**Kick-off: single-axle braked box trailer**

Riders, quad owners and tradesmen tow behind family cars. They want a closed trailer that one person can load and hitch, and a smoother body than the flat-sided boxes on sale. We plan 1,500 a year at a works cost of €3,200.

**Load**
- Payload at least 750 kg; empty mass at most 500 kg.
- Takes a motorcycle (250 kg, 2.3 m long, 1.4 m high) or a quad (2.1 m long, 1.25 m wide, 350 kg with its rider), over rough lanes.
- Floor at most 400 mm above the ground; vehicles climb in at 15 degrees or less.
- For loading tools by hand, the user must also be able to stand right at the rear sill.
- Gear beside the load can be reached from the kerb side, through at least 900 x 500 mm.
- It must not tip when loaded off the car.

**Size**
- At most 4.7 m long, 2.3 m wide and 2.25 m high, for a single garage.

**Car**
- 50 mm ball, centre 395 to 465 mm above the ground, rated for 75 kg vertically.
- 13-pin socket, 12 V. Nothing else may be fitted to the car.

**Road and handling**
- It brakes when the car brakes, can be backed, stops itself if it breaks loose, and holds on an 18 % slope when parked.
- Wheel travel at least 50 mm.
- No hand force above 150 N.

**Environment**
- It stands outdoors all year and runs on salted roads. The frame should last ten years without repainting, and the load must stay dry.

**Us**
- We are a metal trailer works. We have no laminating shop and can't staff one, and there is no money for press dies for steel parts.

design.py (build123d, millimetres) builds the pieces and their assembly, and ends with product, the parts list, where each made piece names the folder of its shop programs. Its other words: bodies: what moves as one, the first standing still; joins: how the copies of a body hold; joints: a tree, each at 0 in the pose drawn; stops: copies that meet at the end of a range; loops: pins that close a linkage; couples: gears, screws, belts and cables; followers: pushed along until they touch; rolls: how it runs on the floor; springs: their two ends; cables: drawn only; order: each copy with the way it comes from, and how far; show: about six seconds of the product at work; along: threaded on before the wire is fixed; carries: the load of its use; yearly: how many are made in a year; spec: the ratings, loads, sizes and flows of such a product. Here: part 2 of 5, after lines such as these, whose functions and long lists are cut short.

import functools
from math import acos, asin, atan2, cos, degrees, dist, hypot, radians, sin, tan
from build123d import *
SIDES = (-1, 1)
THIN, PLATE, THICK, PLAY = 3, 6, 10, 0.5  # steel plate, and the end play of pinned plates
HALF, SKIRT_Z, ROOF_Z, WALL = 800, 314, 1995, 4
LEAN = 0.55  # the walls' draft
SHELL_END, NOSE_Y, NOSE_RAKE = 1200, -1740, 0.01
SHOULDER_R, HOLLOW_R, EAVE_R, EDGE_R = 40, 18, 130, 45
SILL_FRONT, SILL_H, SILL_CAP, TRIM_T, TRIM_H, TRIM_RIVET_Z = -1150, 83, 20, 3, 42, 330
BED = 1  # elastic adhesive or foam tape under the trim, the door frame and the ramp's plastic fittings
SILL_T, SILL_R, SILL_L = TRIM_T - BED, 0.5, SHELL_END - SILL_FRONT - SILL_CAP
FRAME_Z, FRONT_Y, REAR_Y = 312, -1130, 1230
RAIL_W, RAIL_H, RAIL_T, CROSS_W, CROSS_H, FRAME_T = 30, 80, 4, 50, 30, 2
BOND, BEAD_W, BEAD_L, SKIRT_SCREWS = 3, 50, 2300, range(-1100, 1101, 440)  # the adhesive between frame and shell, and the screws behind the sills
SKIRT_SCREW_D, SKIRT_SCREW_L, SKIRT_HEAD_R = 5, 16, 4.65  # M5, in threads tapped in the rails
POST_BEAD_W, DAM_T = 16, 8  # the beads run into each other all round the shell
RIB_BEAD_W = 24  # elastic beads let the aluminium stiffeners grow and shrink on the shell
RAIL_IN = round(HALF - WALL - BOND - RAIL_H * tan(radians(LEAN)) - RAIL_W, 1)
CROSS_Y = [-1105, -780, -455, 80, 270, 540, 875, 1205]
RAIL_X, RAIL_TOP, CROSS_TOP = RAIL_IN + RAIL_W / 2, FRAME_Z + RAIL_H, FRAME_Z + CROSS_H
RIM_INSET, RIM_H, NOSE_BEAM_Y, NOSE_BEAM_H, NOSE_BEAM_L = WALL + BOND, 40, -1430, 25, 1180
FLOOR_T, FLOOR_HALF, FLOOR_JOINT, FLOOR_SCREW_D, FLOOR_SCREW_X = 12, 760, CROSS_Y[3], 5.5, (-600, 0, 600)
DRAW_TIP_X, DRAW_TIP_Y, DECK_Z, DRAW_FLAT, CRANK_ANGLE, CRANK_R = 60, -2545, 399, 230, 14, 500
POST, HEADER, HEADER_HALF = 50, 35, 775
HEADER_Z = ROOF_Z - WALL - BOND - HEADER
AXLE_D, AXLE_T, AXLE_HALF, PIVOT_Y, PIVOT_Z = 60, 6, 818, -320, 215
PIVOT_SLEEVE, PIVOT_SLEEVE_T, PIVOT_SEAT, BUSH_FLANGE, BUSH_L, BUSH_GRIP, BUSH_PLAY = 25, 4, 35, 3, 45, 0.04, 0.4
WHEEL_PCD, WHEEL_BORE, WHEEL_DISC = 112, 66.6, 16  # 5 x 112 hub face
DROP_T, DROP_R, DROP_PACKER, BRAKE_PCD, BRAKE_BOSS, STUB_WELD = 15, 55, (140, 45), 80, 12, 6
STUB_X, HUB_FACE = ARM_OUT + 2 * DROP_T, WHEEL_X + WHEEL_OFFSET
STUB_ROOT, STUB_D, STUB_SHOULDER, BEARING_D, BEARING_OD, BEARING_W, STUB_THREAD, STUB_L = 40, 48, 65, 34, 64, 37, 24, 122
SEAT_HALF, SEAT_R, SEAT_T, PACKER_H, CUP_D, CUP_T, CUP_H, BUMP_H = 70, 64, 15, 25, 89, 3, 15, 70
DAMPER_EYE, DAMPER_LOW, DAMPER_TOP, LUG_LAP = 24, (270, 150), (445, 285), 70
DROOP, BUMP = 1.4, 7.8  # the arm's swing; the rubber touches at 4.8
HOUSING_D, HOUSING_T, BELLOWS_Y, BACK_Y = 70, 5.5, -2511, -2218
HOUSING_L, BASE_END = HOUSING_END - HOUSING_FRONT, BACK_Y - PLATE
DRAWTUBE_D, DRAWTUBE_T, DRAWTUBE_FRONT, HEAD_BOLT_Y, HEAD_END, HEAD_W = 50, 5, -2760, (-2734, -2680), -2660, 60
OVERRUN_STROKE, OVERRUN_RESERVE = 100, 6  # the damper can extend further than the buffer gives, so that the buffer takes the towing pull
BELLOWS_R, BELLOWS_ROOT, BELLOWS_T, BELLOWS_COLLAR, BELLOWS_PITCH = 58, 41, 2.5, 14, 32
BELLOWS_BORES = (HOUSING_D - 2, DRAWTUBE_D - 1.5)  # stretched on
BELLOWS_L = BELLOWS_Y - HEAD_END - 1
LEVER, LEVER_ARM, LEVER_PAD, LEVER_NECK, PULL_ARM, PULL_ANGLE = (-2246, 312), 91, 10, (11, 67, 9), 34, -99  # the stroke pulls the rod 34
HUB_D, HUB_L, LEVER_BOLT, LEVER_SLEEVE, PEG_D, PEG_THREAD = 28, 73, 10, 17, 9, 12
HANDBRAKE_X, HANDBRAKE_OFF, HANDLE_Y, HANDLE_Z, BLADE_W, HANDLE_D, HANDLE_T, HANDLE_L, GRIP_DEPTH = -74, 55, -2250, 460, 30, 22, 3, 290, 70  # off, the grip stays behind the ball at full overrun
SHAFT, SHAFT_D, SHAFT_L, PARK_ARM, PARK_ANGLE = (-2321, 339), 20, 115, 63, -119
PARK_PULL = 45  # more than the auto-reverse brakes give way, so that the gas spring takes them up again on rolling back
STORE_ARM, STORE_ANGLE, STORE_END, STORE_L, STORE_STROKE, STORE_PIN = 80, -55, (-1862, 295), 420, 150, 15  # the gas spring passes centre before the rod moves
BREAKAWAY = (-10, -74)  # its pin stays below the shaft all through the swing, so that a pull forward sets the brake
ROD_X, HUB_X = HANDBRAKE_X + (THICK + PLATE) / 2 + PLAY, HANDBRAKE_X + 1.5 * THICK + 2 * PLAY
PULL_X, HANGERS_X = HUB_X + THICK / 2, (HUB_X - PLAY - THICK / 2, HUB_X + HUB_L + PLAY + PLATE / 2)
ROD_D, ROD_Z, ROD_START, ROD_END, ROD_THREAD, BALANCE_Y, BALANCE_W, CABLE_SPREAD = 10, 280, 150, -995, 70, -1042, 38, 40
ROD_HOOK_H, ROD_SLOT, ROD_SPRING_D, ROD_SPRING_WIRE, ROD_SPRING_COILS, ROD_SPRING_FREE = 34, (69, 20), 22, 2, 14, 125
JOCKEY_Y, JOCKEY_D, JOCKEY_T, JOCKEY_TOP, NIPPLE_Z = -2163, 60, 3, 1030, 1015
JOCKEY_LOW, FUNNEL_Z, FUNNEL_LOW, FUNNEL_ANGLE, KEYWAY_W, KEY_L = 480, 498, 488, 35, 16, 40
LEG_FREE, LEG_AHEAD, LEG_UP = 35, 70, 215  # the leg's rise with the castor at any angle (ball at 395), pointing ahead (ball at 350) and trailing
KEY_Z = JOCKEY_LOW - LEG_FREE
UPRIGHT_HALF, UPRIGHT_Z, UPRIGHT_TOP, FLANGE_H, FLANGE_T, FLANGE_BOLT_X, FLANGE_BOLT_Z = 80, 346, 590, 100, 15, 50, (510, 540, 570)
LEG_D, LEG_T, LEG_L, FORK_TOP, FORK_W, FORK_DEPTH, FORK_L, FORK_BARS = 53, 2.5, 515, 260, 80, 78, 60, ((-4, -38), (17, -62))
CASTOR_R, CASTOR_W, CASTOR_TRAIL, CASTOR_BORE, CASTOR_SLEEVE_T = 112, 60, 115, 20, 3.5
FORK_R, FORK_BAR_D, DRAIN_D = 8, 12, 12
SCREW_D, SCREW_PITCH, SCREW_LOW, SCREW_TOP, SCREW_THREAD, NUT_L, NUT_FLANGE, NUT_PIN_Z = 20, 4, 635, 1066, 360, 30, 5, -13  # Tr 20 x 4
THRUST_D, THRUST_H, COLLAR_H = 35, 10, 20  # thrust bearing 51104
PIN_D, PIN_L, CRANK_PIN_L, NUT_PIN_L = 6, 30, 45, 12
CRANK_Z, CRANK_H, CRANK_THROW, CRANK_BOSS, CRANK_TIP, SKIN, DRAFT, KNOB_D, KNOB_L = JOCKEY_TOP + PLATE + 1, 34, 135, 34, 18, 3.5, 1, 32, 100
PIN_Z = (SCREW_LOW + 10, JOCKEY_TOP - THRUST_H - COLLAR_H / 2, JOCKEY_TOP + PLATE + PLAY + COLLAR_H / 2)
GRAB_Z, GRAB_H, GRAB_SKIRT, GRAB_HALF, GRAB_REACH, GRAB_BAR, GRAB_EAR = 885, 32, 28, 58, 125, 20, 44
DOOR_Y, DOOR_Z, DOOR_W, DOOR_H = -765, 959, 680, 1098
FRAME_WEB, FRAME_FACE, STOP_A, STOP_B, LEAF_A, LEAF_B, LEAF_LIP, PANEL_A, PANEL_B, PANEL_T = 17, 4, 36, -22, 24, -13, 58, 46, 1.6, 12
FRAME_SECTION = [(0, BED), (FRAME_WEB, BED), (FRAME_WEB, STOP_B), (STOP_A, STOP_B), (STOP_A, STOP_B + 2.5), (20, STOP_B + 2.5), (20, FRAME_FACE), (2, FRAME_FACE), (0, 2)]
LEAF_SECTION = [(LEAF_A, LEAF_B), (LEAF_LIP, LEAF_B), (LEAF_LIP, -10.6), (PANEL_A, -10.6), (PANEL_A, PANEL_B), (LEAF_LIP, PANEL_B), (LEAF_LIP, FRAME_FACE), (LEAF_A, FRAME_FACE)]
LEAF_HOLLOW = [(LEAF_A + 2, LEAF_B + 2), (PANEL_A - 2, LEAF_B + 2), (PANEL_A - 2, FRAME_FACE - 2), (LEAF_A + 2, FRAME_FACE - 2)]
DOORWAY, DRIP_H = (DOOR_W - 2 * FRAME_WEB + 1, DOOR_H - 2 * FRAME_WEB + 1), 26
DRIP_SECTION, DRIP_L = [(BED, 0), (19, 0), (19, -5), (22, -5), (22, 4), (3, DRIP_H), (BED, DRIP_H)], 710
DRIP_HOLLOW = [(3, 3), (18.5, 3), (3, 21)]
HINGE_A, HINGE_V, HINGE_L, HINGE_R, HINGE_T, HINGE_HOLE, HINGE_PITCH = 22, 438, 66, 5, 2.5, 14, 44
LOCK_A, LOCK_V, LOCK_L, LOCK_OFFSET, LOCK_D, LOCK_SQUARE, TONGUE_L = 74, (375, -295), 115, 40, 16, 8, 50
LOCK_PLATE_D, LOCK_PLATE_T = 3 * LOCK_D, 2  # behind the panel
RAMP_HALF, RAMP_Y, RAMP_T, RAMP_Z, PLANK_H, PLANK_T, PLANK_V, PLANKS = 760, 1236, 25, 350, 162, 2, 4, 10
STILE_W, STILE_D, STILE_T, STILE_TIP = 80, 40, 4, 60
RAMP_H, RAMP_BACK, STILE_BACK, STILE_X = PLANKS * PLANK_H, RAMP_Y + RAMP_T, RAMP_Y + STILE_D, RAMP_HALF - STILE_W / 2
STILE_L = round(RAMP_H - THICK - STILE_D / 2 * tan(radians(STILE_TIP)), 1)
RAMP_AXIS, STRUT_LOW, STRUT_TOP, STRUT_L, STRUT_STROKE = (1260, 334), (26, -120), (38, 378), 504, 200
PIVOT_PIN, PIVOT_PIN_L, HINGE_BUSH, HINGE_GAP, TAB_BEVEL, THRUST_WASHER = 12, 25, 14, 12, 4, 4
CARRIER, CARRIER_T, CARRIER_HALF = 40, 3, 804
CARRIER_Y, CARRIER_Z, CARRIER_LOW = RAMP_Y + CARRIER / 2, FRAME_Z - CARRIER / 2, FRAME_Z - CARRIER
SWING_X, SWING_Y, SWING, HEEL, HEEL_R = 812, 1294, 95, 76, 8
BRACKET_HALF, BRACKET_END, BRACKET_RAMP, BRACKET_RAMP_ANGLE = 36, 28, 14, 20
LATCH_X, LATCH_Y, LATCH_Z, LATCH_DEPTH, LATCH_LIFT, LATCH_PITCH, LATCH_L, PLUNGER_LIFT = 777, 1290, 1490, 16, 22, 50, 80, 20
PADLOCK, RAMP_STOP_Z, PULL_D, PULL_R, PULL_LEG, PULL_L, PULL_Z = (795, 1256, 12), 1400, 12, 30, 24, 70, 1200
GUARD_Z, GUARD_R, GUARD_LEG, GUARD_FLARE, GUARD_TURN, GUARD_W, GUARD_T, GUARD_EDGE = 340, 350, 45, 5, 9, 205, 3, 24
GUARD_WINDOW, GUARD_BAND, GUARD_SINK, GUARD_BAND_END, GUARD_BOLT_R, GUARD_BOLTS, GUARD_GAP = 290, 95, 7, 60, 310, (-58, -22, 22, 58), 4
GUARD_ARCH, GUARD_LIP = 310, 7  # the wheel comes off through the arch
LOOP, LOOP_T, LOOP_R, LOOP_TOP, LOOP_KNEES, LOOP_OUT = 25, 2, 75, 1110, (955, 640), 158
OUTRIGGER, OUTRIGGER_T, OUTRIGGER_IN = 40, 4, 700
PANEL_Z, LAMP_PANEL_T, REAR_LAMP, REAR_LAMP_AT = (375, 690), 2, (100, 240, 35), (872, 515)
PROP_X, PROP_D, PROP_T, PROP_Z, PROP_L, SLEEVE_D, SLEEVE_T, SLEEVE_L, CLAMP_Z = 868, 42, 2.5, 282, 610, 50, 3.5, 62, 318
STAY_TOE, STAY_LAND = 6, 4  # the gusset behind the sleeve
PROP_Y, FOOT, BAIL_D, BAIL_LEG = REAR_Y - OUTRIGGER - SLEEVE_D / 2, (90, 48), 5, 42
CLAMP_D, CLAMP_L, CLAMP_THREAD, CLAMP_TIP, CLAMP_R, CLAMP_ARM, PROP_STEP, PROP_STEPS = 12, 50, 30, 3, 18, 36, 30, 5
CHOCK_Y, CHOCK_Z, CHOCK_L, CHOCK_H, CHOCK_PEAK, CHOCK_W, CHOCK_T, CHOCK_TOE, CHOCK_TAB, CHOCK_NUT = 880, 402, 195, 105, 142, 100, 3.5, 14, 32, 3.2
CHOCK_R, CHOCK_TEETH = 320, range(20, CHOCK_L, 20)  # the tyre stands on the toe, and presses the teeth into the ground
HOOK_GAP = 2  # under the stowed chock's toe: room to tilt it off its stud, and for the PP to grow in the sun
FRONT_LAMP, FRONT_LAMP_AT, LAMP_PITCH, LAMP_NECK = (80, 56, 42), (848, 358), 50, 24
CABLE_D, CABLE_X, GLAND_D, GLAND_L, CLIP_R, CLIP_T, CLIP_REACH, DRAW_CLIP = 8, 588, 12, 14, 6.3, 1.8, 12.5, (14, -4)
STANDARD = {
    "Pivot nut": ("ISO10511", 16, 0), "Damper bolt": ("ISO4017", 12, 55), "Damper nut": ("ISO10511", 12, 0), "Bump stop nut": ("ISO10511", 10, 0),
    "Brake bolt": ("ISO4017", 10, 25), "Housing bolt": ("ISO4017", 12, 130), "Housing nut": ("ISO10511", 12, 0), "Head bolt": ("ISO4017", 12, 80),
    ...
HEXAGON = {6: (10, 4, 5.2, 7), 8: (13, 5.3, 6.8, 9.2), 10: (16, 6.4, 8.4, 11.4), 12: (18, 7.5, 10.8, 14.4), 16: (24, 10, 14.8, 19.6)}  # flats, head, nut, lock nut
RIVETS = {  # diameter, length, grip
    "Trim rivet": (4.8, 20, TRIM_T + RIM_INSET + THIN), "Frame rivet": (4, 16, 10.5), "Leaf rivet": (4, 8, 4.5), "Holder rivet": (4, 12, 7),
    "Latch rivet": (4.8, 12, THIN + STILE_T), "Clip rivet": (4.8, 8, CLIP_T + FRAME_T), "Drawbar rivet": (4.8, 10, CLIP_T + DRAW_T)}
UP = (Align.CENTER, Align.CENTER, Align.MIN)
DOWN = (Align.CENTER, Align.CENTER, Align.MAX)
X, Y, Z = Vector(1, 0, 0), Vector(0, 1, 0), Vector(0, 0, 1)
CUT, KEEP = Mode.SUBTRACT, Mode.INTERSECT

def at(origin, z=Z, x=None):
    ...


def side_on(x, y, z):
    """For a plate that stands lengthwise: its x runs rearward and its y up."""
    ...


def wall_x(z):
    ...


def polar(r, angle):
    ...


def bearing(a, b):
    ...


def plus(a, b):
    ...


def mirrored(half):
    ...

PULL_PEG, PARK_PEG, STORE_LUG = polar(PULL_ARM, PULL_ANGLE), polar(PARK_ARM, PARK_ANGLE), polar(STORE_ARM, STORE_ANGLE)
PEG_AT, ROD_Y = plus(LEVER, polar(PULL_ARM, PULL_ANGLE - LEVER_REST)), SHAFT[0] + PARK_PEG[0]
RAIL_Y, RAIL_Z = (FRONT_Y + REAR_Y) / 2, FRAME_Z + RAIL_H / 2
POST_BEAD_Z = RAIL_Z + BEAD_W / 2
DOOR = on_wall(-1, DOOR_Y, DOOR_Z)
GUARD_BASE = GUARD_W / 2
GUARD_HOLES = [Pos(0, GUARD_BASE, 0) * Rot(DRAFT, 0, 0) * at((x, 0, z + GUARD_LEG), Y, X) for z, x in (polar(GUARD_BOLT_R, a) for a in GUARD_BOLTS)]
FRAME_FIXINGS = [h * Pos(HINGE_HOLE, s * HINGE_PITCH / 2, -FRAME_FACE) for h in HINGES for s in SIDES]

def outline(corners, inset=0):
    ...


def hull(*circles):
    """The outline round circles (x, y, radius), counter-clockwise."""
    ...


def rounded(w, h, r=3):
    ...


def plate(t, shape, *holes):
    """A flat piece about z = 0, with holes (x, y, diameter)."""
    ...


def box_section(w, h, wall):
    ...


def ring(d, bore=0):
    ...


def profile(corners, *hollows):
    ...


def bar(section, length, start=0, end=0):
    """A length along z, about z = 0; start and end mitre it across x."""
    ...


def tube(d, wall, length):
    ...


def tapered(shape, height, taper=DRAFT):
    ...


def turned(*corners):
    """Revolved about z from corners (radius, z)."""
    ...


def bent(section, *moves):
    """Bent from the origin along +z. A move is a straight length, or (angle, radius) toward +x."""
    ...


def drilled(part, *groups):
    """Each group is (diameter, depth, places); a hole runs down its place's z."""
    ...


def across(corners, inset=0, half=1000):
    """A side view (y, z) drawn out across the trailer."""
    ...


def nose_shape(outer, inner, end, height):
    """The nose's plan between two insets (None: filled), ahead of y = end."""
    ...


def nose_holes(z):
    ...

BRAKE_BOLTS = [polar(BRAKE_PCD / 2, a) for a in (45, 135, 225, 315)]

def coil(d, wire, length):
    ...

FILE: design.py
def bellows_body(inset=0):
    """From its collar on the housing, at z = 0, to its collar on the drawtube."""
    wide, narrow = (bore / 2 + BELLOWS_T for bore in BELLOWS_BORES)
    line = [(wide, -5), (wide, BELLOWS_COLLAR + 2)]
    for k in range(3):
        z = BELLOWS_COLLAR + 2 + k * BELLOWS_PITCH
        line += [(BELLOWS_R, z + 12), (BELLOWS_R, z + 19), (BELLOWS_ROOT, z + BELLOWS_PITCH - 1)] + [(BELLOWS_ROOT, z + BELLOWS_PITCH + 1)] * (k < 2)
    line += [(BELLOWS_ROOT, BELLOWS_L - BELLOWS_COLLAR - 12), (narrow, BELLOWS_L - BELLOWS_COLLAR), (narrow, BELLOWS_L + 5)]
    with BuildPart() as body:
        with BuildSketch(Plane.XZ):
            add(outline([(-20, -5), *line, (-20, BELLOWS_L + 5)], inset))
            Rectangle(100, BELLOWS_L, align=Align.MIN, mode=KEEP)
        revolve(axis=Axis.Z)
    return body.part


def make_bellows():
    with BuildPart() as bellows:
        add([bellows_body(), *[side_on(0, 0, BELLOWS_L - 9) * tapered(hull((-20, 0, 7), (-44, 0, 9)), s * 8) for s in SIDES]])
        add(bellows_body(BELLOWS_T), mode=CUT)
    return bellows.part

def lever_plate(t, *holes):
    """Under the housing's base, about the overrun lever's bolt; the rod's hook runs below it."""
    (y, z), top, low, rear = plus(SHAFT, (-LEVER[0], -LEVER[1])), DECK_Z - LEVER[1], ROD_Z + ROD_HOOK_H / 2 + 1 - LEVER[1], BASE_END - LEVER[0]
    return plate(t, outline([(y - 20, low, 20), (rear, low, 14), (rear, top), (y - 76, top)]), (y, z, SHAFT_D + 0.4), *holes)


HANGER_HOLES = [(LEVER_BOLT, THICK, [Pos(0, 0, THICK / 2)])]


def make_handbrake_hanger():
    return drilled(lever_plate(THICK), *HANGER_HOLES)


def make_lever_hanger():
    return lever_plate(PLATE, (0, 0, LEVER_BOLT + 0.4))


def make_lever_sleeve():
    return tube(LEVER_SLEEVE, 3, HUB_L + 2 * PLAY)


PEG_BOSS = HUB_X - ROD_X - PLATE / 2 - PLAY
LEVER_HOLES = [(LEVER_SLEEVE + 0.2, HUB_L, [Pos(0, 0, HUB_X + HUB_L)]), (PEG_THREAD, THICK + PEG_BOSS, [Pos(*PULL_PEG, PULL_X + THICK / 2)])]


def lever_body():
    """A hub with a goose-necked arm, whose round pad meets the pusher, and a pull arm."""
    with BuildPart() as lever:
        with BuildSketch(Plane.XY.offset(HUB_X)):
            Circle(HUB_D / 2)
        extrude(amount=HUB_L)
        with BuildSketch():
            add([hull((0, 0, 20), LEVER_NECK), hull(LEVER_NECK, (0, LEVER_ARM, LEVER_PAD))])
        extrude(amount=THICK / 2, both=True)
        with Locations((0, 0, PULL_X)):
            add(plate(THICK, hull((0, 0, 20), (*PULL_PEG, 13))))
        with Locations((*PULL_PEG, HUB_X)):
            Cylinder(11, PEG_BOSS, align=DOWN)
        fillet([e for e in lever.edges().filter_by(GeomType.CIRCLE) if abs(e.radius - HUB_D / 2) < 0.01 and PULL_X < e.center().Z < 0], 4)
    return lever.part


def make_overrun_lever():
    return drilled(lever_body(), *LEVER_HOLES)


HANDBRAKE_HOLES = [(d, THICK, [Pos(*hole, THICK / 2)]) for d, hole in ((PEG_THREAD, PARK_PEG), (8, STORE_LUG), (8, BREAKAWAY))]
SHAFT_PIN = HANGERS_X[1] + PLATE / 2 + PLAY + THIN + PIN_D / 2
SHAFT_X = HANDBRAKE_X - THICK / 2 + SHAFT_L / 2
SHAFT_HOLES = [(PIN_D, SHAFT_D, [at((0, SHAFT_D / 2, SHAFT_PIN - SHAFT_X), Y)])]


def make_handbrake_lever():
    middle, top, upright = HANDLE_Y - SHAFT[0], HANDLE_Z - SHAFT[1], BACK_Y - SHAFT[0]
    front, back = middle - BLADE_W / 2, middle + BLADE_W / 2
    nose = [(back, top - 46), (upright, top - 30, 2), (upright, top - 14, 2), (back, top - 8)]  # meets the upright at full pull
    tang = [(middle + 6, top), (middle + 6, top + 40), (middle - 6, top + 40), (middle - 6, top)]
    with BuildSketch() as shape:
        add(hull((0, 0, 22), (*PARK_PEG, 16), (*BREAKAWAY, 13), (*STORE_LUG, 14)))
        add(outline([(0, 0), STORE_LUG, (back, 20, 60), *nose, (back, top, 2), *tang, (front, top, 2), (front, 10, 20)]))
    return drilled(plate(THICK, shape.sketch, (0, 0, SHAFT_D + 0.3)), *HANDBRAKE_HOLES)


def make_handbrake_shaft():
    return drilled(bar(ring(SHAFT_D), SHAFT_L), *SHAFT_HOLES)


def make_handbrake_tube():
    return tube(HANDLE_D, HANDLE_T, HANDLE_L)


def make_rod_hook():
    # The handbrake's peg pulls in the front slot and the overrun lever's in the rear one, so that either leaves the other standing
    end, top, (long, high) = ROD_START + 22, ROD_HOOK_H / 2, ROD_SLOT
    fork = [(end, -top, 6), (end, -ROD_D / 2), (ROD_START, -ROD_D / 2), (ROD_START, ROD_D / 2), (end, ROD_D / 2), (end, top, 6)]
    slots = [[(a, -high / 2, 4), (a + long, -high / 2, 4), (a + long, high / 2, 4), (a, high / 2, 4)] for peg in (0, PEG_AT[0] - PARK_PULL - ROD_Y) for a in [peg - PEG_D / 2]]
    return plate(PLATE, profile([(-top, -top, 10), *fork, (-top, top, 10)], *slots))


ROD_L = ROD_END - ROD_Y - ROD_START
ROD_SPRING_L = BALANCE_Y - CROSS_Y[0] - PLATE / 2
BALANCE_HOLE, BALL_NUT_R = 15, 9  # the bar rocks on a ball nut, and so shares the pull between both cables


def make_brake_rod():
    return bent(ring(ROD_D), ROD_L)


def make_rod_spring():
    return coil(ROD_SPRING_D, ROD_SPRING_WIRE, ROD_SPRING_L)


def make_balance_bar():
    return plate(THICK, rounded(2 * CABLE_SPREAD + 24, BALANCE_W, 8), (0, 0, BALANCE_HOLE), *[(s * CABLE_SPREAD, 0, 8) for s in SIDES])


# ---- Jockey wheel
JOCKEY_L, JOCKEY_MID = JOCKEY_TOP - JOCKEY_LOW, (JOCKEY_TOP + JOCKEY_LOW) / 2
JOCKEY_HOLES = [(6, 8, [at((-JOCKEY_D / 2, 0, NIPPLE_Z - JOCKEY_MID), -X)])]
# Side, end, and the necks of the front and the rear flank; the low one keeps the tyre off the handbrake lever
KEYWAYS = [(s, *[z - JOCKEY_MID for z in (KEY_Z + rise, FUNNEL_Z, neck)]) for s, rise, neck in ((-1, LEG_AHEAD, FUNNEL_LOW), (1, LEG_UP, FUNNEL_Z))]


def make_jockey_tube():
    # Steep funnels lead the leg's key into the long keyway when the castor trails, and into the short one when it points ahead.
    # Between them the square foot stops a castor that stands across, just before its tyre meets the drawbar or the brake's linkage
    half, run = KEYWAY_W / 2, 20
    mouth = half + run * tan(radians(FUNNEL_ANGLE))
    with BuildPart() as piece:
        add(tube(JOCKEY_D, JOCKEY_T, JOCKEY_L))
        for s, end, front, rear in KEYWAYS:
            with BuildSketch(Plane.YZ.offset(s * JOCKEY_D / 2)):
                add(outline([(-half, end, half - 0.01), (-half, front), (-mouth, front - run), (mouth, rear - run), (half, rear), (half, end, half - 0.01)]))
            extrude(amount=-s * JOCKEY_D / 4, mode=CUT)
    return drilled(piece.part, *JOCKEY_HOLES)


def make_leg_key():
    # Wound home against the long keyway's end, it locks the wheel for the road
    return plate(PLATE, rounded(KEYWAY_W - PLAY, KEY_L, (KEYWAY_W - PLAY) / 2 - 0.01))


FLANGE_HOLES = [(11, FLANGE_T, [Pos(s * FLANGE_BOLT_X, z - FLANGE_BOLT_Z[1], FLANGE_T / 2) for s in SIDES for z in FLANGE_BOLT_Z])]


def make_jockey_flange():
    return drilled(plate(FLANGE_T, rounded(2 * UPRIGHT_HALF, FLANGE_H, 10)), *FLANGE_HOLES)


def make_jockey_cap():
    return plate(PLATE, ring(JOCKEY_D - 2), (0, 0, SCREW_D + 0.4))

SCREW_HOLES = [(PIN_D, SCREW_D, [at((0, SCREW_D / 2, z - SCREW_LOW), Y) for z in PIN_Z])]


def make_lift_screw():
    return drilled(bent(ring(SCREW_D), SCREW_TOP - SCREW_LOW), *SCREW_HOLES)


COLLAR_HOLES = [(PIN_D, THRUST_D, [at((0, THRUST_D / 2, COLLAR_H / 2), Y)])]


def make_thrust_collar():
    return drilled(turned((SCREW_D / 2 + 0.1, 0), (THRUST_D / 2, 0), (THRUST_D / 2, COLLAR_H), (SCREW_D / 2 + 0.1, COLLAR_H)), *COLLAR_HOLES)


NUT_SEAT = LEG_D - 2 * LEG_T - BUSH_PLAY
NUT_HOLES, LEG_HOLES = ([(PIN_D, LEG_D, [at((0, d / 2, z + NUT_PIN_Z), Y)])] for d, z in ((NUT_SEAT, 0), (LEG_D, LEG_L / 2)))


def make_lift_nut():
    seat, low = NUT_SEAT / 2, NUT_FLANGE - NUT_L
    return drilled(turned((SCREW_D / 2, low), (seat - 1, low), (seat, low + 1), (seat, 0), (LEG_D / 2, 0), (LEG_D / 2, NUT_FLANGE), (SCREW_D / 2, NUT_FLANGE)), *NUT_HOLES)


def make_jockey_leg():
    return drilled(tube(LEG_D, LEG_T, LEG_L), *LEG_HOLES)


FORK_LEG = FORK_DEPTH - FORK_R - PLATE
FORK_MOVES = (FORK_LEG, (90, FORK_R + PLATE / 2), FORK_W - 2 * FORK_R, (90, FORK_R + PLATE / 2), FORK_LEG)
FORK_START = (-(FORK_W + PLATE) / 2, 0, -FORK_DEPTH)
FORK_HOLES = [(FORK_BAR_D + 0.2, FORK_W + 2 * PLATE, [side_on(FORK_W / 2 + PLATE, y, z) for y, z in FORK_BARS]), (DRAIN_D, PLATE, [Pos()])]


def make_fork_crown():
    return drilled(Pos(FORK_START) * bent(rounded(PLATE, FORK_L, 0), *FORK_MOVES), *FORK_HOLES)

def make_fork_arm():
    axle = (CASTOR_TRAIL, CASTOR_R - FORK_TOP)
    return plate(PLATE, hull((*FORK_BARS[0], 24), (*axle, 17)), (*axle, 12.4), *[(y, z, FORK_BAR_D + 0.3) for y, z in FORK_BARS])


def make_fork_bar():
    return bar(ring(FORK_BAR_D), FORK_W + 2 * PLATE)


def make_castor_sleeve():
    return tube(CASTOR_BORE, CASTOR_SLEEVE_T, FORK_W - 2 * PLATE)


CRANK_HOLES = [(8.4, 2 * SKIN, [Pos(CRANK_THROW, 0, CRANK_H)]), (PIN_D, 2 * CRANK_BOSS, [at((0, CRANK_BOSS, PIN_Z[2] - CRANK_Z), Y)])]


def crank_body():
    with BuildSketch() as shape:
        Circle(CRANK_BOSS)
        add(hull((0, 0, CRANK_TIP + 6), (CRANK_THROW, 0, CRANK_TIP)))
        fillet([v for v in shape.vertices() if 0 < v.X < CRANK_BOSS - 1], 20)
    with BuildSketch() as hollow:
        add(shape.sketch)
        offset(amount=-SKIN)
    with BuildPart() as crank:
        add(tapered(shape.sketch, CRANK_H))
        fillet(crank.edges().group_by(Axis.Z)[-1], 3)
        add(tapered(hollow.sketch, CRANK_H - SKIN), mode=CUT)
        add(tapered(ring(THRUST_D + 2 * SKIN), CRANK_H - SKIN, -DRAFT))  # the hub, round the screw's upper collar
        add(tapered(ring(THRUST_D + 0.7), CRANK_H - SKIN, 0.5), mode=CUT)
    return crank.part


def make_crank():
    return drilled(crank_body(), *CRANK_HOLES)


GRAB_HOLES = [(6.6, 20, [at((10, GRAB_EAR, 0), X)])]


def grab_body():
    """A loop of inverted channel on a slit collar."""
    loop = [(-GRAB_HALF, -GRAB_REACH, 35), (GRAB_HALF, -GRAB_REACH, 35), (GRAB_HALF, -25, 35), (20, 10), (-20, 10), (-GRAB_HALF, -25, 35)]
    collar = JOCKEY_D / 2 + SKIN + 1
    with BuildPart() as handle:
        add(tapered(outline(loop), GRAB_H))
        add(tapered(outline(loop, GRAB_BAR), GRAB_H, -DRAFT), mode=CUT)
        with BuildPart(mode=CUT):
            add(tapered(outline(loop, SKIN), GRAB_H - SKIN))
            add([tapered(outline(loop, GRAB_BAR - SKIN), GRAB_H, -DRAFT), tapered(ring(2 * collar), GRAB_H, -DRAFT)], mode=CUT)
        for height in (GRAB_H, -GRAB_SKIRT):
            add([tapered(ring(2 * collar), height), Pos(0, GRAB_EAR - 4) * tapered(rounded(12, 28, 2), height)])
            add([tapered(ring(JOCKEY_D), height, -0.5), Pos(0, GRAB_EAR - 4) * tapered(rounded(3, 40, 1), height, -DRAFT)], mode=CUT)
    return handle.part


def make_grab_handle():
    return drilled(grab_body(), *GRAB_HOLES)


# ---- Side door
def door_bar(section, length):
    return bar(section, length, 45, -45)


def hinge_holes(a):
    return [(4.1, 6, [at((a, FRAME_FACE, s * HINGE_V + k * HINGE_PITCH / 2), Y) for s in SIDES for k in SIDES])]


JAMB_HOLES, STILE_HOLES = hinge_holes(HINGE_A - HINGE_HOLE), hinge_holes(HINGE_A + HINGE_HOLE)


def make_frame_rail():
    return door_bar(profile(FRAME_SECTION), DOOR_W)


def make_lock_jamb():
    return door_bar(profile(FRAME_SECTION), DOOR_H)


def make_hinge_jamb():
    return drilled(make_lock_jamb(), *JAMB_HOLES)


def make_leaf_rail():
    return door_bar(profile(LEAF_SECTION, LEAF_HOLLOW), DOOR_W)


def make_lock_stile():
    return door_bar(profile(LEAF_SECTION, LEAF_HOLLOW), DOOR_H)


def make_hinge_stile():
    return drilled(make_lock_stile(), *STILE_HOLES)


PANEL_SIZE = (DOOR_W - 2 * PANEL_A - 1, DOOR_H - 2 * PANEL_A - 1)
PANEL_HOLES = [(LOCK_A - DOOR_W / 2, v, LOCK_D + 0.5) for v in LOCK_V]


def make_door_panel():
    with BuildSketch() as shape:
        Rectangle(*PANEL_SIZE)
    return plate(PANEL_T, shape.sketch, *PANEL_HOLES)


def make_lock_plate():
    """Spreads the lock nut's force over the plywood; its flat lies along the stile's lip."""
    with BuildSketch() as shape:
        Circle(LOCK_PLATE_D / 2)
        split(bisect_by=Plane.YZ.offset(LEAF_LIP + PLAY - LOCK_A))
        fillet(shape.vertices().group_by(Axis.X)[0], 3)
    return plate(LOCK_PLATE_T, shape.sketch, (0, 0, LOCK_D + 1))


def make_drip_strip():
    return bar(profile(DRIP_SECTION, DRIP_HOLLOW), DRIP_L)


# ---- Two-way rear door
PLANK_HALF = RAMP_HALF - STILE_W
PLANK_RIBS = [c for k in range(5, 0, -1) for v in [k * PLANK_H / 6] for c in ((0, v + 2), (-1, v + 1), (-1, v - 1), (0, v - 2))]  # against slipping
PLANK_SECTION = [(0, 0), (RAMP_T / 2, PLANK_V), (RAMP_T, 0), (RAMP_T, PLANK_H), (RAMP_T / 2, PLANK_H + PLANK_V), (0, PLANK_H), *PLANK_RIBS]
PLANK_CELLS = [[(PLANK_T, a + 0.7), (RAMP_T / 2, a + PLANK_V), (RAMP_T - PLANK_T, a + 0.7), (RAMP_T - PLANK_T, b + 0.7), (RAMP_T / 2, b + PLANK_V), (PLANK_T, b + 0.7)]
               for k in range(3) for a, b in [(2.2 + k * (PLANK_H - 2.2) / 3, (k + 1) * (PLANK_H - 2.2) / 3)]]
LATCH_MID, STILE_Z, CAP_Z = LATCH_Z + 5 + LATCH_L / 2, RAMP_Z + THICK + STILE_L / 2, LATCH_Z - THICK / 2
RAMP_STILE_HOLES = [(4.9, 2 * STILE_T, [at((STILE_D / 2, 0, LATCH_MID - STILE_Z + s * LATCH_PITCH / 2), X) for s in SIDES])]
TAB_TOP, TAB_HOLES = RAMP_Z - RAMP_AXIS[1], [(HINGE_BUSH, THICK, [Pos(0, 0, THICK / 2)])]
PULL_MOVES = (PULL_LEG, (90, PULL_R), PULL_L, (90, PULL_R), PULL_LEG)
CARRIER_L, CARRIER_POST_L, PIVOT_EYE_Z = 2 * CARRIER_HALF - CARRIER / 2, LATCH_Z - THICK - CARRIER_Z, CAP_Z - THICK - THRUST_WASHER
PIVOT_HOLE = PIVOT_PIN + 0.4


def make_ramp_plank():
    return bar(profile(PLANK_SECTION, *PLANK_CELLS), 2 * PLANK_HALF)


def make_ramp_stile():
    # Its tip slopes, so that the ramp's edge lies low on the ground
    return drilled(bar(box_section(STILE_D, STILE_W, STILE_T), STILE_L, 0, -STILE_TIP), *RAMP_STILE_HOLES)


def make_stile_foot():
    """Closes the stile, but for two drains, and carries the hinge tab."""
    return plate(THICK, rounded(STILE_W, STILE_D, 1.5 * STILE_T), *[(s * 23, 0, 10) for s in SIDES])


def tab_plate():
    return drilled(plate(THICK, outline([(-16, -16, 15), (16, -16, 15), (STILE_BACK - RAMP_AXIS[0], TAB_TOP), (RAMP_Y - RAMP_AXIS[0], TAB_TOP)])), *TAB_HOLES)


def make_hinge_tab():
    # Bevelled on both sides: its weld to the stile's foot lies in the bevels and is finished flush, clear of the lugs
    with BuildPart() as tab:
        add(tab_plate())
        for s in SIDES:
            split(bisect_by=Plane((0, TAB_TOP - TAB_BEVEL, s * THICK / 2), z_dir=(0, -1, -s)))
    return tab.part


def make_strut_tab():
    face = STILE_BACK - RAMP_AXIS[0] - STRUT_TOP[0]
    return plate(THICK, outline([(face, -24), (13, -12, 10), (13, 12, 10), (face, 56)]), (0, 0, 8.4))


def make_ramp_stop():
    """It lands on the carrier's post, so that the gas springs' moment stays within the door."""
    return plate(PLATE, rounded(70, 40, 6))


def make_hasp():
    # A padlock goes through it and the latch eye
    x, y, _ = PADLOCK
    return plate(PLATE, outline([(RAMP_HALF, y - 14), (x + 14, y - 14, 10), (x + 14, y + 14, 10), (RAMP_HALF, y + 14)]), PADLOCK)


def make_ramp_handle():
    return bent(ring(PULL_D), *PULL_MOVES)


def make_carrier():
    return bar(box_section(CARRIER, CARRIER, CARRIER_T), CARRIER_L, 0, -45)


def make_carrier_post():
    """Mitred to the carrier; it holds the door's upper pivot, whatever the latches do."""
    return bar(box_section(CARRIER, CARRIER, CARRIER_T), CARRIER_POST_L, -45)


def make_carrier_cap():
    # Holes for the pivot, for the ramp's left latch, and to vent the post
    inner, front = CARRIER_HALF - CARRIER - SWING_X, RAMP_Y - SWING_Y
    shape = outline([(inner, front, 4), (inner + CARRIER, front, 4), (17, -12, 16), (17, 17, 16), (inner, 17, 10)])
    return plate(THICK, shape, (0, 0, PIVOT_HOLE), (LATCH_X - SWING_X, LATCH_Y - SWING_Y, 12.5), (inner + CARRIER / 2, front + CARRIER / 2, 12))


def make_hinge_lug():
    base = FRAME_Z - RAMP_AXIS[1]
    return plate(PLATE, outline([(-18, base), (9, base), (17, 14, 13), (-13, 14, 13)]), (0, 0, PIVOT_HOLE))


def make_strut_arm():
    y, z = plus(RAMP_AXIS, STRUT_LOW)
    back, under = CARRIER_Y + CARRIER / 2 - y, CARRIER_LOW - z
    return plate(THICK, outline([(back - CARRIER + 4, under), (-12, -14, 12), (14, -14, 12), (14, under, 30), (back + 8, under + 32, 4), (back, under + 32), (back, under)]), (0, 0, 8.4))


def lug_shape():
    """Along the carrier's rear face."""
    face = CARRIER_Y + CARRIER / 2 - SWING_Y
    return outline([(-78, face), (-face, face, 17), (-face, -face, 17), (face, -face, 17), (-78, face + 10)])


def make_plunger_lug():
    return plate(THICK, lug_shape(), (0, 0, PIVOT_HOLE))


def make_carrier_lug():
    # Its heel meets the outrigger when the door stands open
    heel = polar(HEEL, SWING - degrees(asin((SWING_Y - REAR_Y - HEEL_R) / HEEL)))
    with BuildSketch() as shape:
        add([lug_shape(), hull((0, 0, 16), (*heel, HEEL_R))])
    return plate(THICK, shape.sketch, (0, 0, PIVOT_HOLE))


def bracket_plate():
    return plate(THICK, outline(mirrored([(BRACKET_HALF, BRACKET_END, 12), (BRACKET_HALF, REAR_Y - OUTRIGGER + 4 - SWING_Y, 4)])), (0, 0, PIVOT_HOLE))


def make_carrier_bracket():
    # It laps the outrigger's underside, and the carrier's tube rests on it; a ground ramp lifts the closing door
    with BuildPart() as bracket:
        add(bracket_plate())
        split(bisect_by=Plane((0, BRACKET_END - BRACKET_RAMP, THICK / 2), z_dir=(0, *polar(1, -90 - BRACKET_RAMP_ANGLE))))
    return bracket.part


def make_carrier_stop():
    return plate(RAMP_Y - REAR_Y, rounded(CARRIER, CARRIER, 4))


def round_post(z):
    """The edge of a plate, at height z, that hooks round a rear post's corner."""
    side = wall_x(z - THICK / 2) - WALL - BOND
    return [(RAMP_HALF + 3, REAR_Y), (side, REAR_Y), (side, SHELL_END + 3), (side + 16, SHELL_END + 3, 4)]


def make_latch_eye():
    outer, rear = PADLOCK[0] + 15, LATCH_Y + 16
    return plate(THICK, outline([*round_post(CAP_Z), (outer, REAR_Y, 20), (outer, rear, 20), (RAMP_HALF + 3, rear, 10)]), (LATCH_X, LATCH_Y, 12.5), PADLOCK)


def make_pivot_eye():
    inner, outer = CARRIER_HALF + 3, SWING_X + 16
    with BuildSketch() as shape:
        add(outline([*round_post(PIVOT_EYE_Z), (outer, REAR_Y, 20), (outer, SWING_Y), (inner, SWING_Y), (inner, RAMP_Y - 2, 3), (RAMP_HALF + 3, RAMP_Y - 2)]))
        with Locations((SWING_X, SWING_Y)):
            Circle(outer - SWING_X)
    return plate(THICK, shape.sketch, (SWING_X, SWING_Y, PIVOT_HOLE))


# ---- Mudguards and rear corners
def mudguard_body(inset=0):
    """The solid arch, with its chord at z = 0."""
    r, flare = GUARD_R - inset, tan(radians(GUARD_FLARE))
    foot = r / cos(radians(GUARD_FLARE)) + GUARD_LEG * flare
    knee = plus((0, GUARD_LEG), polar(r, GUARD_FLARE))
    side = GUARD_BASE - inset
    with BuildPart() as body:
        with BuildSketch(Plane.XZ):
            with BuildLine():
                Polyline((-knee[0], knee[1]), (-foot, 0), (foot, 0), knee)
                ThreePointArc(knee, (0, GUARD_LEG + r), (-knee[0], knee[1]))
            make_face()
        extrude(amount=GUARD_W, both=True)
        add(across(mirrored([(side - 500 * tan(radians(DRAFT)), 500), (side, 0)])), mode=KEEP)
        fillet([e for e in body.edges() if abs(e.center().Y) > 1 and e.center().Z > 1], GUARD_EDGE - inset)
        if not inset:
            add(tapered(rounded(2 * (foot + GUARD_LIP), 2 * side - 2, GUARD_EDGE), GUARD_T))
        with BuildPart(mode=CUT):
            with BuildSketch(Plane.XY.offset(GUARD_LEG)):
                add(outline([(GUARD_R + 10, -GUARD_BAND / 2 - 20), (GUARD_R + 10, GUARD_BAND / 2 + 20), (GUARD_R - GUARD_SINK, GUARD_BAND / 2 - 14), (GUARD_R - GUARD_SINK, 14 - GUARD_BAND / 2)], -inset))
            revolve(axis=Axis((0, 0, GUARD_LEG), Y))
            split(bisect_by=Plane.XY.offset(GUARD_LEG + GUARD_BAND_END - inset))
    return body.part


def mudguard_skin():
    with BuildPart() as guard:
        add(mudguard_body())
        add(mudguard_body(GUARD_T), mode=CUT)
        for r, way in ((GUARD_ARCH, 1), (GUARD_WINDOW, -1)):  # both flanges are cut away round the wheel
            with BuildSketch(Plane.XZ):
                add(hull((0, GUARD_LEG, r), (0, -GUARD_LEG, r + 5)))
            extrude(amount=way * GUARD_W, mode=CUT)
    return guard.part


def make_mudguard():
    return drilled(mudguard_skin(), (6.6, 2 * GUARD_T, GUARD_HOLES))


LOOP_ANGLE = round(degrees(atan2(LOOP_OUT, LOOP_KNEES[0] - LOOP_KNEES[1])), 1)
LOOP_BEND = LOOP_R * tan(radians(LOOP_ANGLE / 2))
LOOP_MOVES = (LOOP_TOP - LOOP_KNEES[0] - LOOP_BEND, (LOOP_ANGLE, LOOP_R), LOOP_OUT / sin(radians(LOOP_ANGLE)) - 2 * LOOP_BEND, (-LOOP_ANGLE, LOOP_R), LOOP_KNEES[1] - FRAME_Z + OUTRIGGER - LOOP_BEND)
OUTRIGGER_L = round(wall_x(FRAME_Z) - WALL + LOOP_OUT - OUTRIGGER_IN - BOND, 1)


def make_lamp_guard():
    return bent(box_section(LOOP, LOOP, LOOP_T), *LOOP_MOVES)


def make_outrigger():
    return bar(box_section(OUTRIGGER, OUTRIGGER, OUTRIGGER_T), OUTRIGGER_L)


def make_lamp_panel():
    (x, z), (low, top), outer = REAR_LAMP_AT, PANEL_Z, HALF + LOOP_OUT + 6
    shape = outline([(HALF - 16, low, 3), (outer, low, 3), (outer, LOOP_KNEES[1], 10), (outer - 25, top, 5), (HALF - 16, top, 3)])
    return plate(LAMP_PANEL_T, shape, (x, z + 60, 36), (x, z - LAMP_PITCH, 4.8), (x, z, 4.8))


def make_lamp_bracket():
    (x, z), (w, h, _) = FRONT_LAMP_AT, FRONT_LAMP
    shape = outline([(RAIL_IN, FRAME_Z - LAMP_NECK, 3), (x - w / 4, FRAME_Z - LAMP_NECK, 5), (x + w / 2, z - h / 2, 5), (x + w / 2, z + h / 2, 8), (x - w / 2, z + h / 2, 3), (x - w / 2, FRAME_Z), (RAIL_IN, FRAME_Z)])
    return plate(PLATE, shape, (x, z, GLAND_D + 0.5), *[(x + s * LAMP_PITCH / 2, z, 4.8) for s in SIDES])


SLEEVE_HOLES = [(13, 10, [at((0, -SLEEVE_D / 2, CLAMP_Z - PROP_Z - SLEEVE_L / 2), -Y)])]


def make_prop_sleeve():
    return drilled(tube(SLEEVE_D, SLEEVE_T, SLEEVE_L), *SLEEVE_HOLES)


def make_sleeve_gusset():
    """It spans the outrigger's top, so that the prop can't rock on the tube's front wall."""
    run, rise = OUTRIGGER - STAY_LAND, PROP_Z + SLEEVE_L - FRAME_Z - STAY_LAND
    return plate(PLATE, outline([(0, 0), (run, 0), (run, STAY_TOE), (STAY_TOE, rise), (0, rise)]))

PROP_HOLES = [(CLAMP_D + 0.5, 8, [at((0, PROP_D / 2, CLAMP_Z - THIN - k * PROP_STEP - PROP_L / 2), Y) for k in range(PROP_STEPS)])]


def make_prop():
    # The holes on its rear side take the clamp screw's tip when it is let down
    return drilled(tube(PROP_D, PROP_T, PROP_L), *PROP_HOLES)


def make_prop_foot():
    return plate(THIN, rounded(*FOOT, 12), (0, 0, 12))


BAIL_R = PROP_D / 2 - PROP_T - BAIL_D / 2
BAIL_MOVES = (BAIL_LEG, (180, BAIL_R), BAIL_LEG)
CLAMP_MOVES = (CLAMP_L, (90, CLAMP_R), CLAMP_ARM)


def make_prop_bail():
    return bent(ring(BAIL_D), *BAIL_MOVES)


def make_clamp_screw():
    # Its coned tip finds the prop's holes
    with BuildPart() as screw:
        add(bent(ring(CLAMP_D), *CLAMP_MOVES))
        chamfer([f.edge() for f in screw.faces().filter_by(GeomType.PLANE)], CLAMP_TIP)
    return screw.part


CHOCK_HOLES = [(6.6, CHOCK_T, [at((CHOCK_T, CHOCK_L + CHOCK_TAB / 2, 0), X)])]

def chock_body():
    """Its sole lies on x = 0, with the toe at the origin; ribbed pockets open to both sides."""
    with BuildSketch() as shape:
        with BuildLine():
            Polyline((CHOCK_H, CHOCK_PEAK), (CHOCK_H, CHOCK_PEAK + CHOCK_TOE), (CHOCK_TOE, CHOCK_L), (0, CHOCK_L), (0, 0), (CHOCK_TOE, 0))
            RadiusArc((CHOCK_TOE, 0), (CHOCK_H, CHOCK_PEAK), CHOCK_R)
        make_face()
    with BuildSketch() as pockets:
        add(shape.sketch)
        offset(amount=-CHOCK_T)
        with Locations(*[Pos(0, v) * Rot(0, 0, -35) for v in (95, 130, 165)]):
            Rectangle(300, CHOCK_T - 1, mode=CUT)
    with BuildPart() as chock:
        add(tapered(shape.sketch, CHOCK_W / 2))
        with Locations(*[(0, v) for v in CHOCK_TEETH]):
            add(tapered(outline([(CHOCK_T, -6), (CHOCK_T, 6), (-2.8, 0)]), CHOCK_W / 2, 0.5))
        for pocket in pockets.faces():
            with Locations((0, 0, CHOCK_T / 2)):
                add(tapered(pocket, CHOCK_W / 2, -0.5), mode=CUT)
        with Locations((CHOCK_T / 2, CHOCK_L + CHOCK_TAB / 2 - 1)):
            add(tapered(rounded(CHOCK_T, CHOCK_TAB + 4, 1), 16))
        mirror(about=Plane.XY)
    return chock.part


def make_chock():
    return drilled(chock_body(), *CHOCK_HOLES)


HOOK_W, HOOK_MOVES = 40, (CHOCK_L + CHOCK_TAB + HOOK_GAP - THIN, (90, 1.5 * THIN), CHOCK_TOE + CHOCK_NUT - 2, (70, 1.5 * THIN), 22)
HOOK_START = (THIN / 2, CHOCK_L + CHOCK_TAB, 0)
HOOK_HOLES = [(6.6, THIN, [at((THIN, CHOCK_L + CHOCK_TAB / 2, 0), X)])]


def make_chock_holder():
    """A strip up the wall. A thin nut makes its bolt a fixed stud, on which the chock hangs; the toe is too wide to swing past the hook's flat."""
    return drilled(at(HOOK_START, -Y, X) * bent(rounded(THIN, HOOK_W, 0), *HOOK_MOVES), *HOOK_HOLES)


# ---- Bought parts
def hexagon(flats, height, bore=0):
    with BuildPart() as piece:
        with BuildSketch():
            RegularPolygon(flats / 2, 6, major_radius=False)
            if bore:
                Circle(bore / 2, mode=CUT)
        extrude(amount=height)
    return piece.part


def united(*parts, less=()):
    with BuildPart() as piece:
        add(list(parts))
        if less:
            add(list(less), mode=CUT)
    return piece.part


def pin(d, low, high):
    with BuildPart() as piece:
        with Locations((0, 0, low)):
            Cylinder(d / 2, high - low, align=UP)
    return piece.part


def bolt(d, length):
    return united(hexagon(*HEXAGON[d][:2]), pin(d, -length, 0))


def fastener(name):
    standard, d, length = STANDARD[name]
    if standard == "ISO4017":
        return bolt(d, length)
    if standard == "ISO7380":
        head = {5: 4.75, 6: 5.25}[d]
        return united(turned((0, -length), (d / 2, -length), (d / 2, 0), (head, 0), (head, 0.2 * d), (0.4 * d, 0.55 * d), (0, 0.55 * d)), less=[Pos(0, 0, 0.2 * d) * hexagon(d - 2, d)])
    if standard == "TAPPING":
        return turned((0, -length), (0.4, -length), (d / 2, 3.4 - length), (d / 2, 0), (4, 0), (4, 2), (2.6, 3.5), (0, 3.5))
    flats, _, plain, locking = HEXAGON[d]
    if standard == "ISO10511":
        return united(hexagon(flats, plain), pin(0.9 * flats, plain, locking), less=[pin(d, 0, locking)])
    return hexagon(flats, {6: CHOCK_NUT, 16: 8}[d] if standard == "ISO4035" else plain, d)


def rivet(name):
    d, _, grip = RIVETS[name]
    return turned((0, -grip - d), (0.54 * d, -grip - d), (0.73 * d, -grip - 0.4 * d), (0.73 * d, -grip), (d / 2, -grip), (d / 2, 0), (1.03 * d, 0), (1.03 * d, 0.6), (0.4 * d, 1.7), (0, 1.7))


def peg_screw(length):
    """Its dog point runs in the rod's hook."""
    return united(bolt(PEG_THREAD, length - PLATE), pin(PEG_D, -length, 0))


def shoulder_screw(d, length, thread, thread_l):
    return united(pin(thread, -length - thread_l, 0), pin(d, -length, 0), pin(d + 6, 0, d / 2 + 2), less=[Pos(0, 0, 3) * hexagon(d / 2, d)])


def make_rail_bead():
    lean = BEAD_W / 2 * tan(radians(LEAN))
    wall = wall_x(RAIL_Z) - WALL - RAIL_IN - RAIL_W
    bead = bar(outline([(0, -BEAD_W / 2), (wall + lean, -BEAD_W / 2), (wall - lean, BEAD_W / 2), (0, BEAD_W / 2)]), BEAD_L)
    return drilled(bead, (FLOOR_SCREW_D, 3 * BOND, [at((2 * BOND, 0, y), X) for y in SKIRT_SCREWS]))


def make_post_bead():
    """From the rail's bead up to the header's."""
    return plate(BOND, rounded(POST_BEAD_W, (HEADER_Z - POST_BEAD_Z) / cos(radians(LEAN)), 0))


def rib_bead(length):
    return bar(rounded(RIB_BEAD_W, BOND, 0), length)


def make_header_bead():
    """Its ends fill the roof's corners, over the header's mitres and down to the posts."""
    roof = ROOF_Z - WALL
    half = [(wall_x(roof) - WALL, roof, SHOULDER_R - WALL), (wall_x(HEADER_Z) - WALL, HEADER_Z), (HEADER_HALF, HEADER_Z), (HEADER_HALF - HEADER, HEADER_Z + HEADER)]
    return plate(HEADER, outline(mirrored(half)))


def make_nose_bead():
    """Each end runs on along the rail to its bead, and dams the rail's mouth above the nose plate."""
    rim, deck, top = (z - SKIRT_Z for z in (FRAME_Z + RIM_H, FRAME_Z + NOSE_BEAM_H + THIN, RAIL_TOP))
    outer, rail, inner = HALF - WALL - 0.2, RAIL_IN + RAIL_W, HALF - RIM_INSET - THIN
    tail = [(rail, 0), (outer, 0), (outer, rim), (rail, rim)]
    dam = [(RAIL_IN, deck), (inner, deck), (inner, rim), (outer, rim), (wall_x(RAIL_TOP) - WALL, top), (RAIL_IN, top)]
    with BuildPart() as bead:
        add(nose_shape(WALL + 0.2, RIM_INSET, FRONT_Y, rim))
        for shape, run in ((tail, RAIL_Y - BEAD_L / 2 - FRONT_Y), (dam, -DAM_T)):
            with BuildSketch(Plane.XZ.offset(-FRONT_Y)):
                add(outline(shape))
                mirror(about=Plane.YZ)
            extrude(amount=run, dir=Y)
    return drilled(bead.part, *nose_holes(SKIRT_Z))


def make_sill_bead():
    return bar(rounded(BED, SILL_H - 2 * BED, 0), SILL_L)


def make_frame_bead():
    """Round the doorway, and up behind the drip strip."""
    with BuildSketch() as shape:
        Rectangle(DOOR_W, DOOR_H)
        with Locations((0, (DOOR_H + DRIP_H) / 2)):
            Rectangle(DRIP_L, DRIP_H)
        Rectangle(*DOORWAY, mode=CUT)
    return drilled(plate(BED, shape.sketch), (4.1, 2 * BED, [DOOR.inverse() * p * Pos(0, 0, BED) for p in FRAME_FIXINGS]))


def make_ball_nut():
    return united(Sphere(BALL_NUT_R, arc_size2=0, align=DOWN), hexagon(19, PLATE), less=[pin(ROD_D, -BALL_NUT_R, PLATE)])


def make_floor_screw():
    r = FLOOR_SCREW_D / 2
    return turned((0, -25), (r, -21), (r, -r), (2 * r, 0), (0, 0))


def make_skirt_screw():
    """Its head lies just below the shell's face, in the countersink."""
    r, top = SKIRT_SCREW_D / 2, SKIRT_HEAD_R - FLOOR_SCREW_D
    return turned((0, top - SKIRT_SCREW_L), (r, top - SKIRT_SCREW_L), (r, r - FLOOR_SCREW_D), (SKIRT_HEAD_R, top), (0, top))


def make_lashing_ring():
    return united(Pos(0, 0, THIN / 2) * plate(THIN, rounded(50, 36, 6), (0, 0, 11)), Pos(-44, 0, 4) * Torus(24, 3.5))


def swung(point, centre, angle):
    return plus(centre, polar(dist(centre, point), bearing(centre, point) + angle))


# Dampers and gas springs: tube, rod, eye, eye's width, eye's hole, shoulder, tube's length, length extended
DAMPER = (36, 12, 32, DAMPER_EYE, 12.2, 30, 90, dist(swung(DAMPER_LOW, (PIVOT_Y, PIVOT_Z), -DROOP), DAMPER_TOP))
STORE = (28, 14, 22, STORE_PIN - 2 * PLAY, 10.1, 18, STORE_STROKE + 70, STORE_L)
RAMP_STRUT = (22, 10, 16, 10, 8.1, 24, STRUT_STROKE + 53, STRUT_L)
OVERRUN_DAMPER = (32, 14, 24, 30, 12.2, 20, 250, BACK_Y - HEAD_BOLT_Y[1] + OVERRUN_RESERVE)


def strut_eye(size):
    _, _, eye, width, hole, shoulder, _, _ = size
    return plate(width, outline([(-eye / 2, -eye / 2, eye / 2 - 1), (shoulder, -eye / 2), (shoulder, eye / 2), (-eye / 2, eye / 2, eye / 2 - 1)]), (0, 0, hole))


def strut_tube(size):
    d, rod, _, _, _, start, length, _ = size
    end = start + length
    return united(strut_eye(size), at((0, 0, 0), X) * turned((0, start), (d / 2, start, 3), (d / 2, end, 2), (rod / 2 + 0.1, end), (rod / 2 + 0.1, end - 8), (d / 2 - 2, end - 8), (d / 2 - 2, start + 3), (0, start + 3)))


def piston_rod(size, start):
    """From the far end of the strut, along z to its piston."""
    d, rod, _, _, _, shoulder, length, extended = size
    piston = extended - shoulder - length + 8
    return united(pin(rod, start, piston), pin(d - 4.2, piston, piston + 6))


def strut_rod(size):
    return united(strut_eye(size), at((0, 0, 0), X) * piston_rod(size, size[5]))


def make_overrun_damper_rod():
    return united(piston_rod(OVERRUN_DAMPER, 0), pin(10, -THICK - 9, 0))


def make_overrun_damper_nut():
    return united(hexagon(16, 6), pin(14.4, 6, 8.5), less=[pin(10, 0, 8.5)])


def make_bump_stop():
    return turned((0, -SEAT_T - 16), (5, -SEAT_T - 16), (5, 0), (28, 0), (28, 20), (16, BUMP_H, 10), (0, BUMP_H))


DRUM_FACE, BRAKE_R, BRAKE_W, CABLE_ENTRY = HUB_FACE - STUB_X, 100, 50, (80, -35)
WHEEL_BOLTS = [polar(WHEEL_PCD / 2, 72 * k - 54) for k in range(5)]


def make_wheel_brake():
    bore, back = STUB_D / 2 + STUB_WELD, DRUM_FACE - 12 - BRAKE_W - 10
    with BuildPart() as brake:
        add(turned((bore, 0), (DROP_R + 3, 0), (72, back - 3), (BRAKE_R + 14, back - 3), (BRAKE_R + 14, back), (70, back), (DROP_R, BRAKE_BOSS), (bore, BRAKE_BOSS)))
        with BuildSketch(Plane.XY.offset(back)):  # the two shoes, with the expander and the adjuster between their ends
            add(ring(2 * BRAKE_R - 1, 2 * BRAKE_R - 20))
            Rectangle(2 * BRAKE_R, 56, mode=CUT)
            with Locations(*[(s * (BRAKE_R - 16), 0) for s in SIDES]):
                Rectangle(18, 60)
        extrude(amount=BRAKE_W + 6)
        with Locations(*BRAKE_BOLTS):
            Hole(5.25)
    return brake.part


def make_hub_bearing():
    return Pos(0, 0, STUB_SHOULDER) * turned((BEARING_D / 2 + 0.02, 0), (STUB_D / 2, 0), (STUB_D / 2, 8), (STUB_D / 2 - 3, 8), (STUB_D / 2 - 3, BEARING_W - 8), (STUB_D / 2, BEARING_W - 8), (STUB_D / 2, BEARING_W), (BEARING_D / 2 + 0.02, BEARING_W))
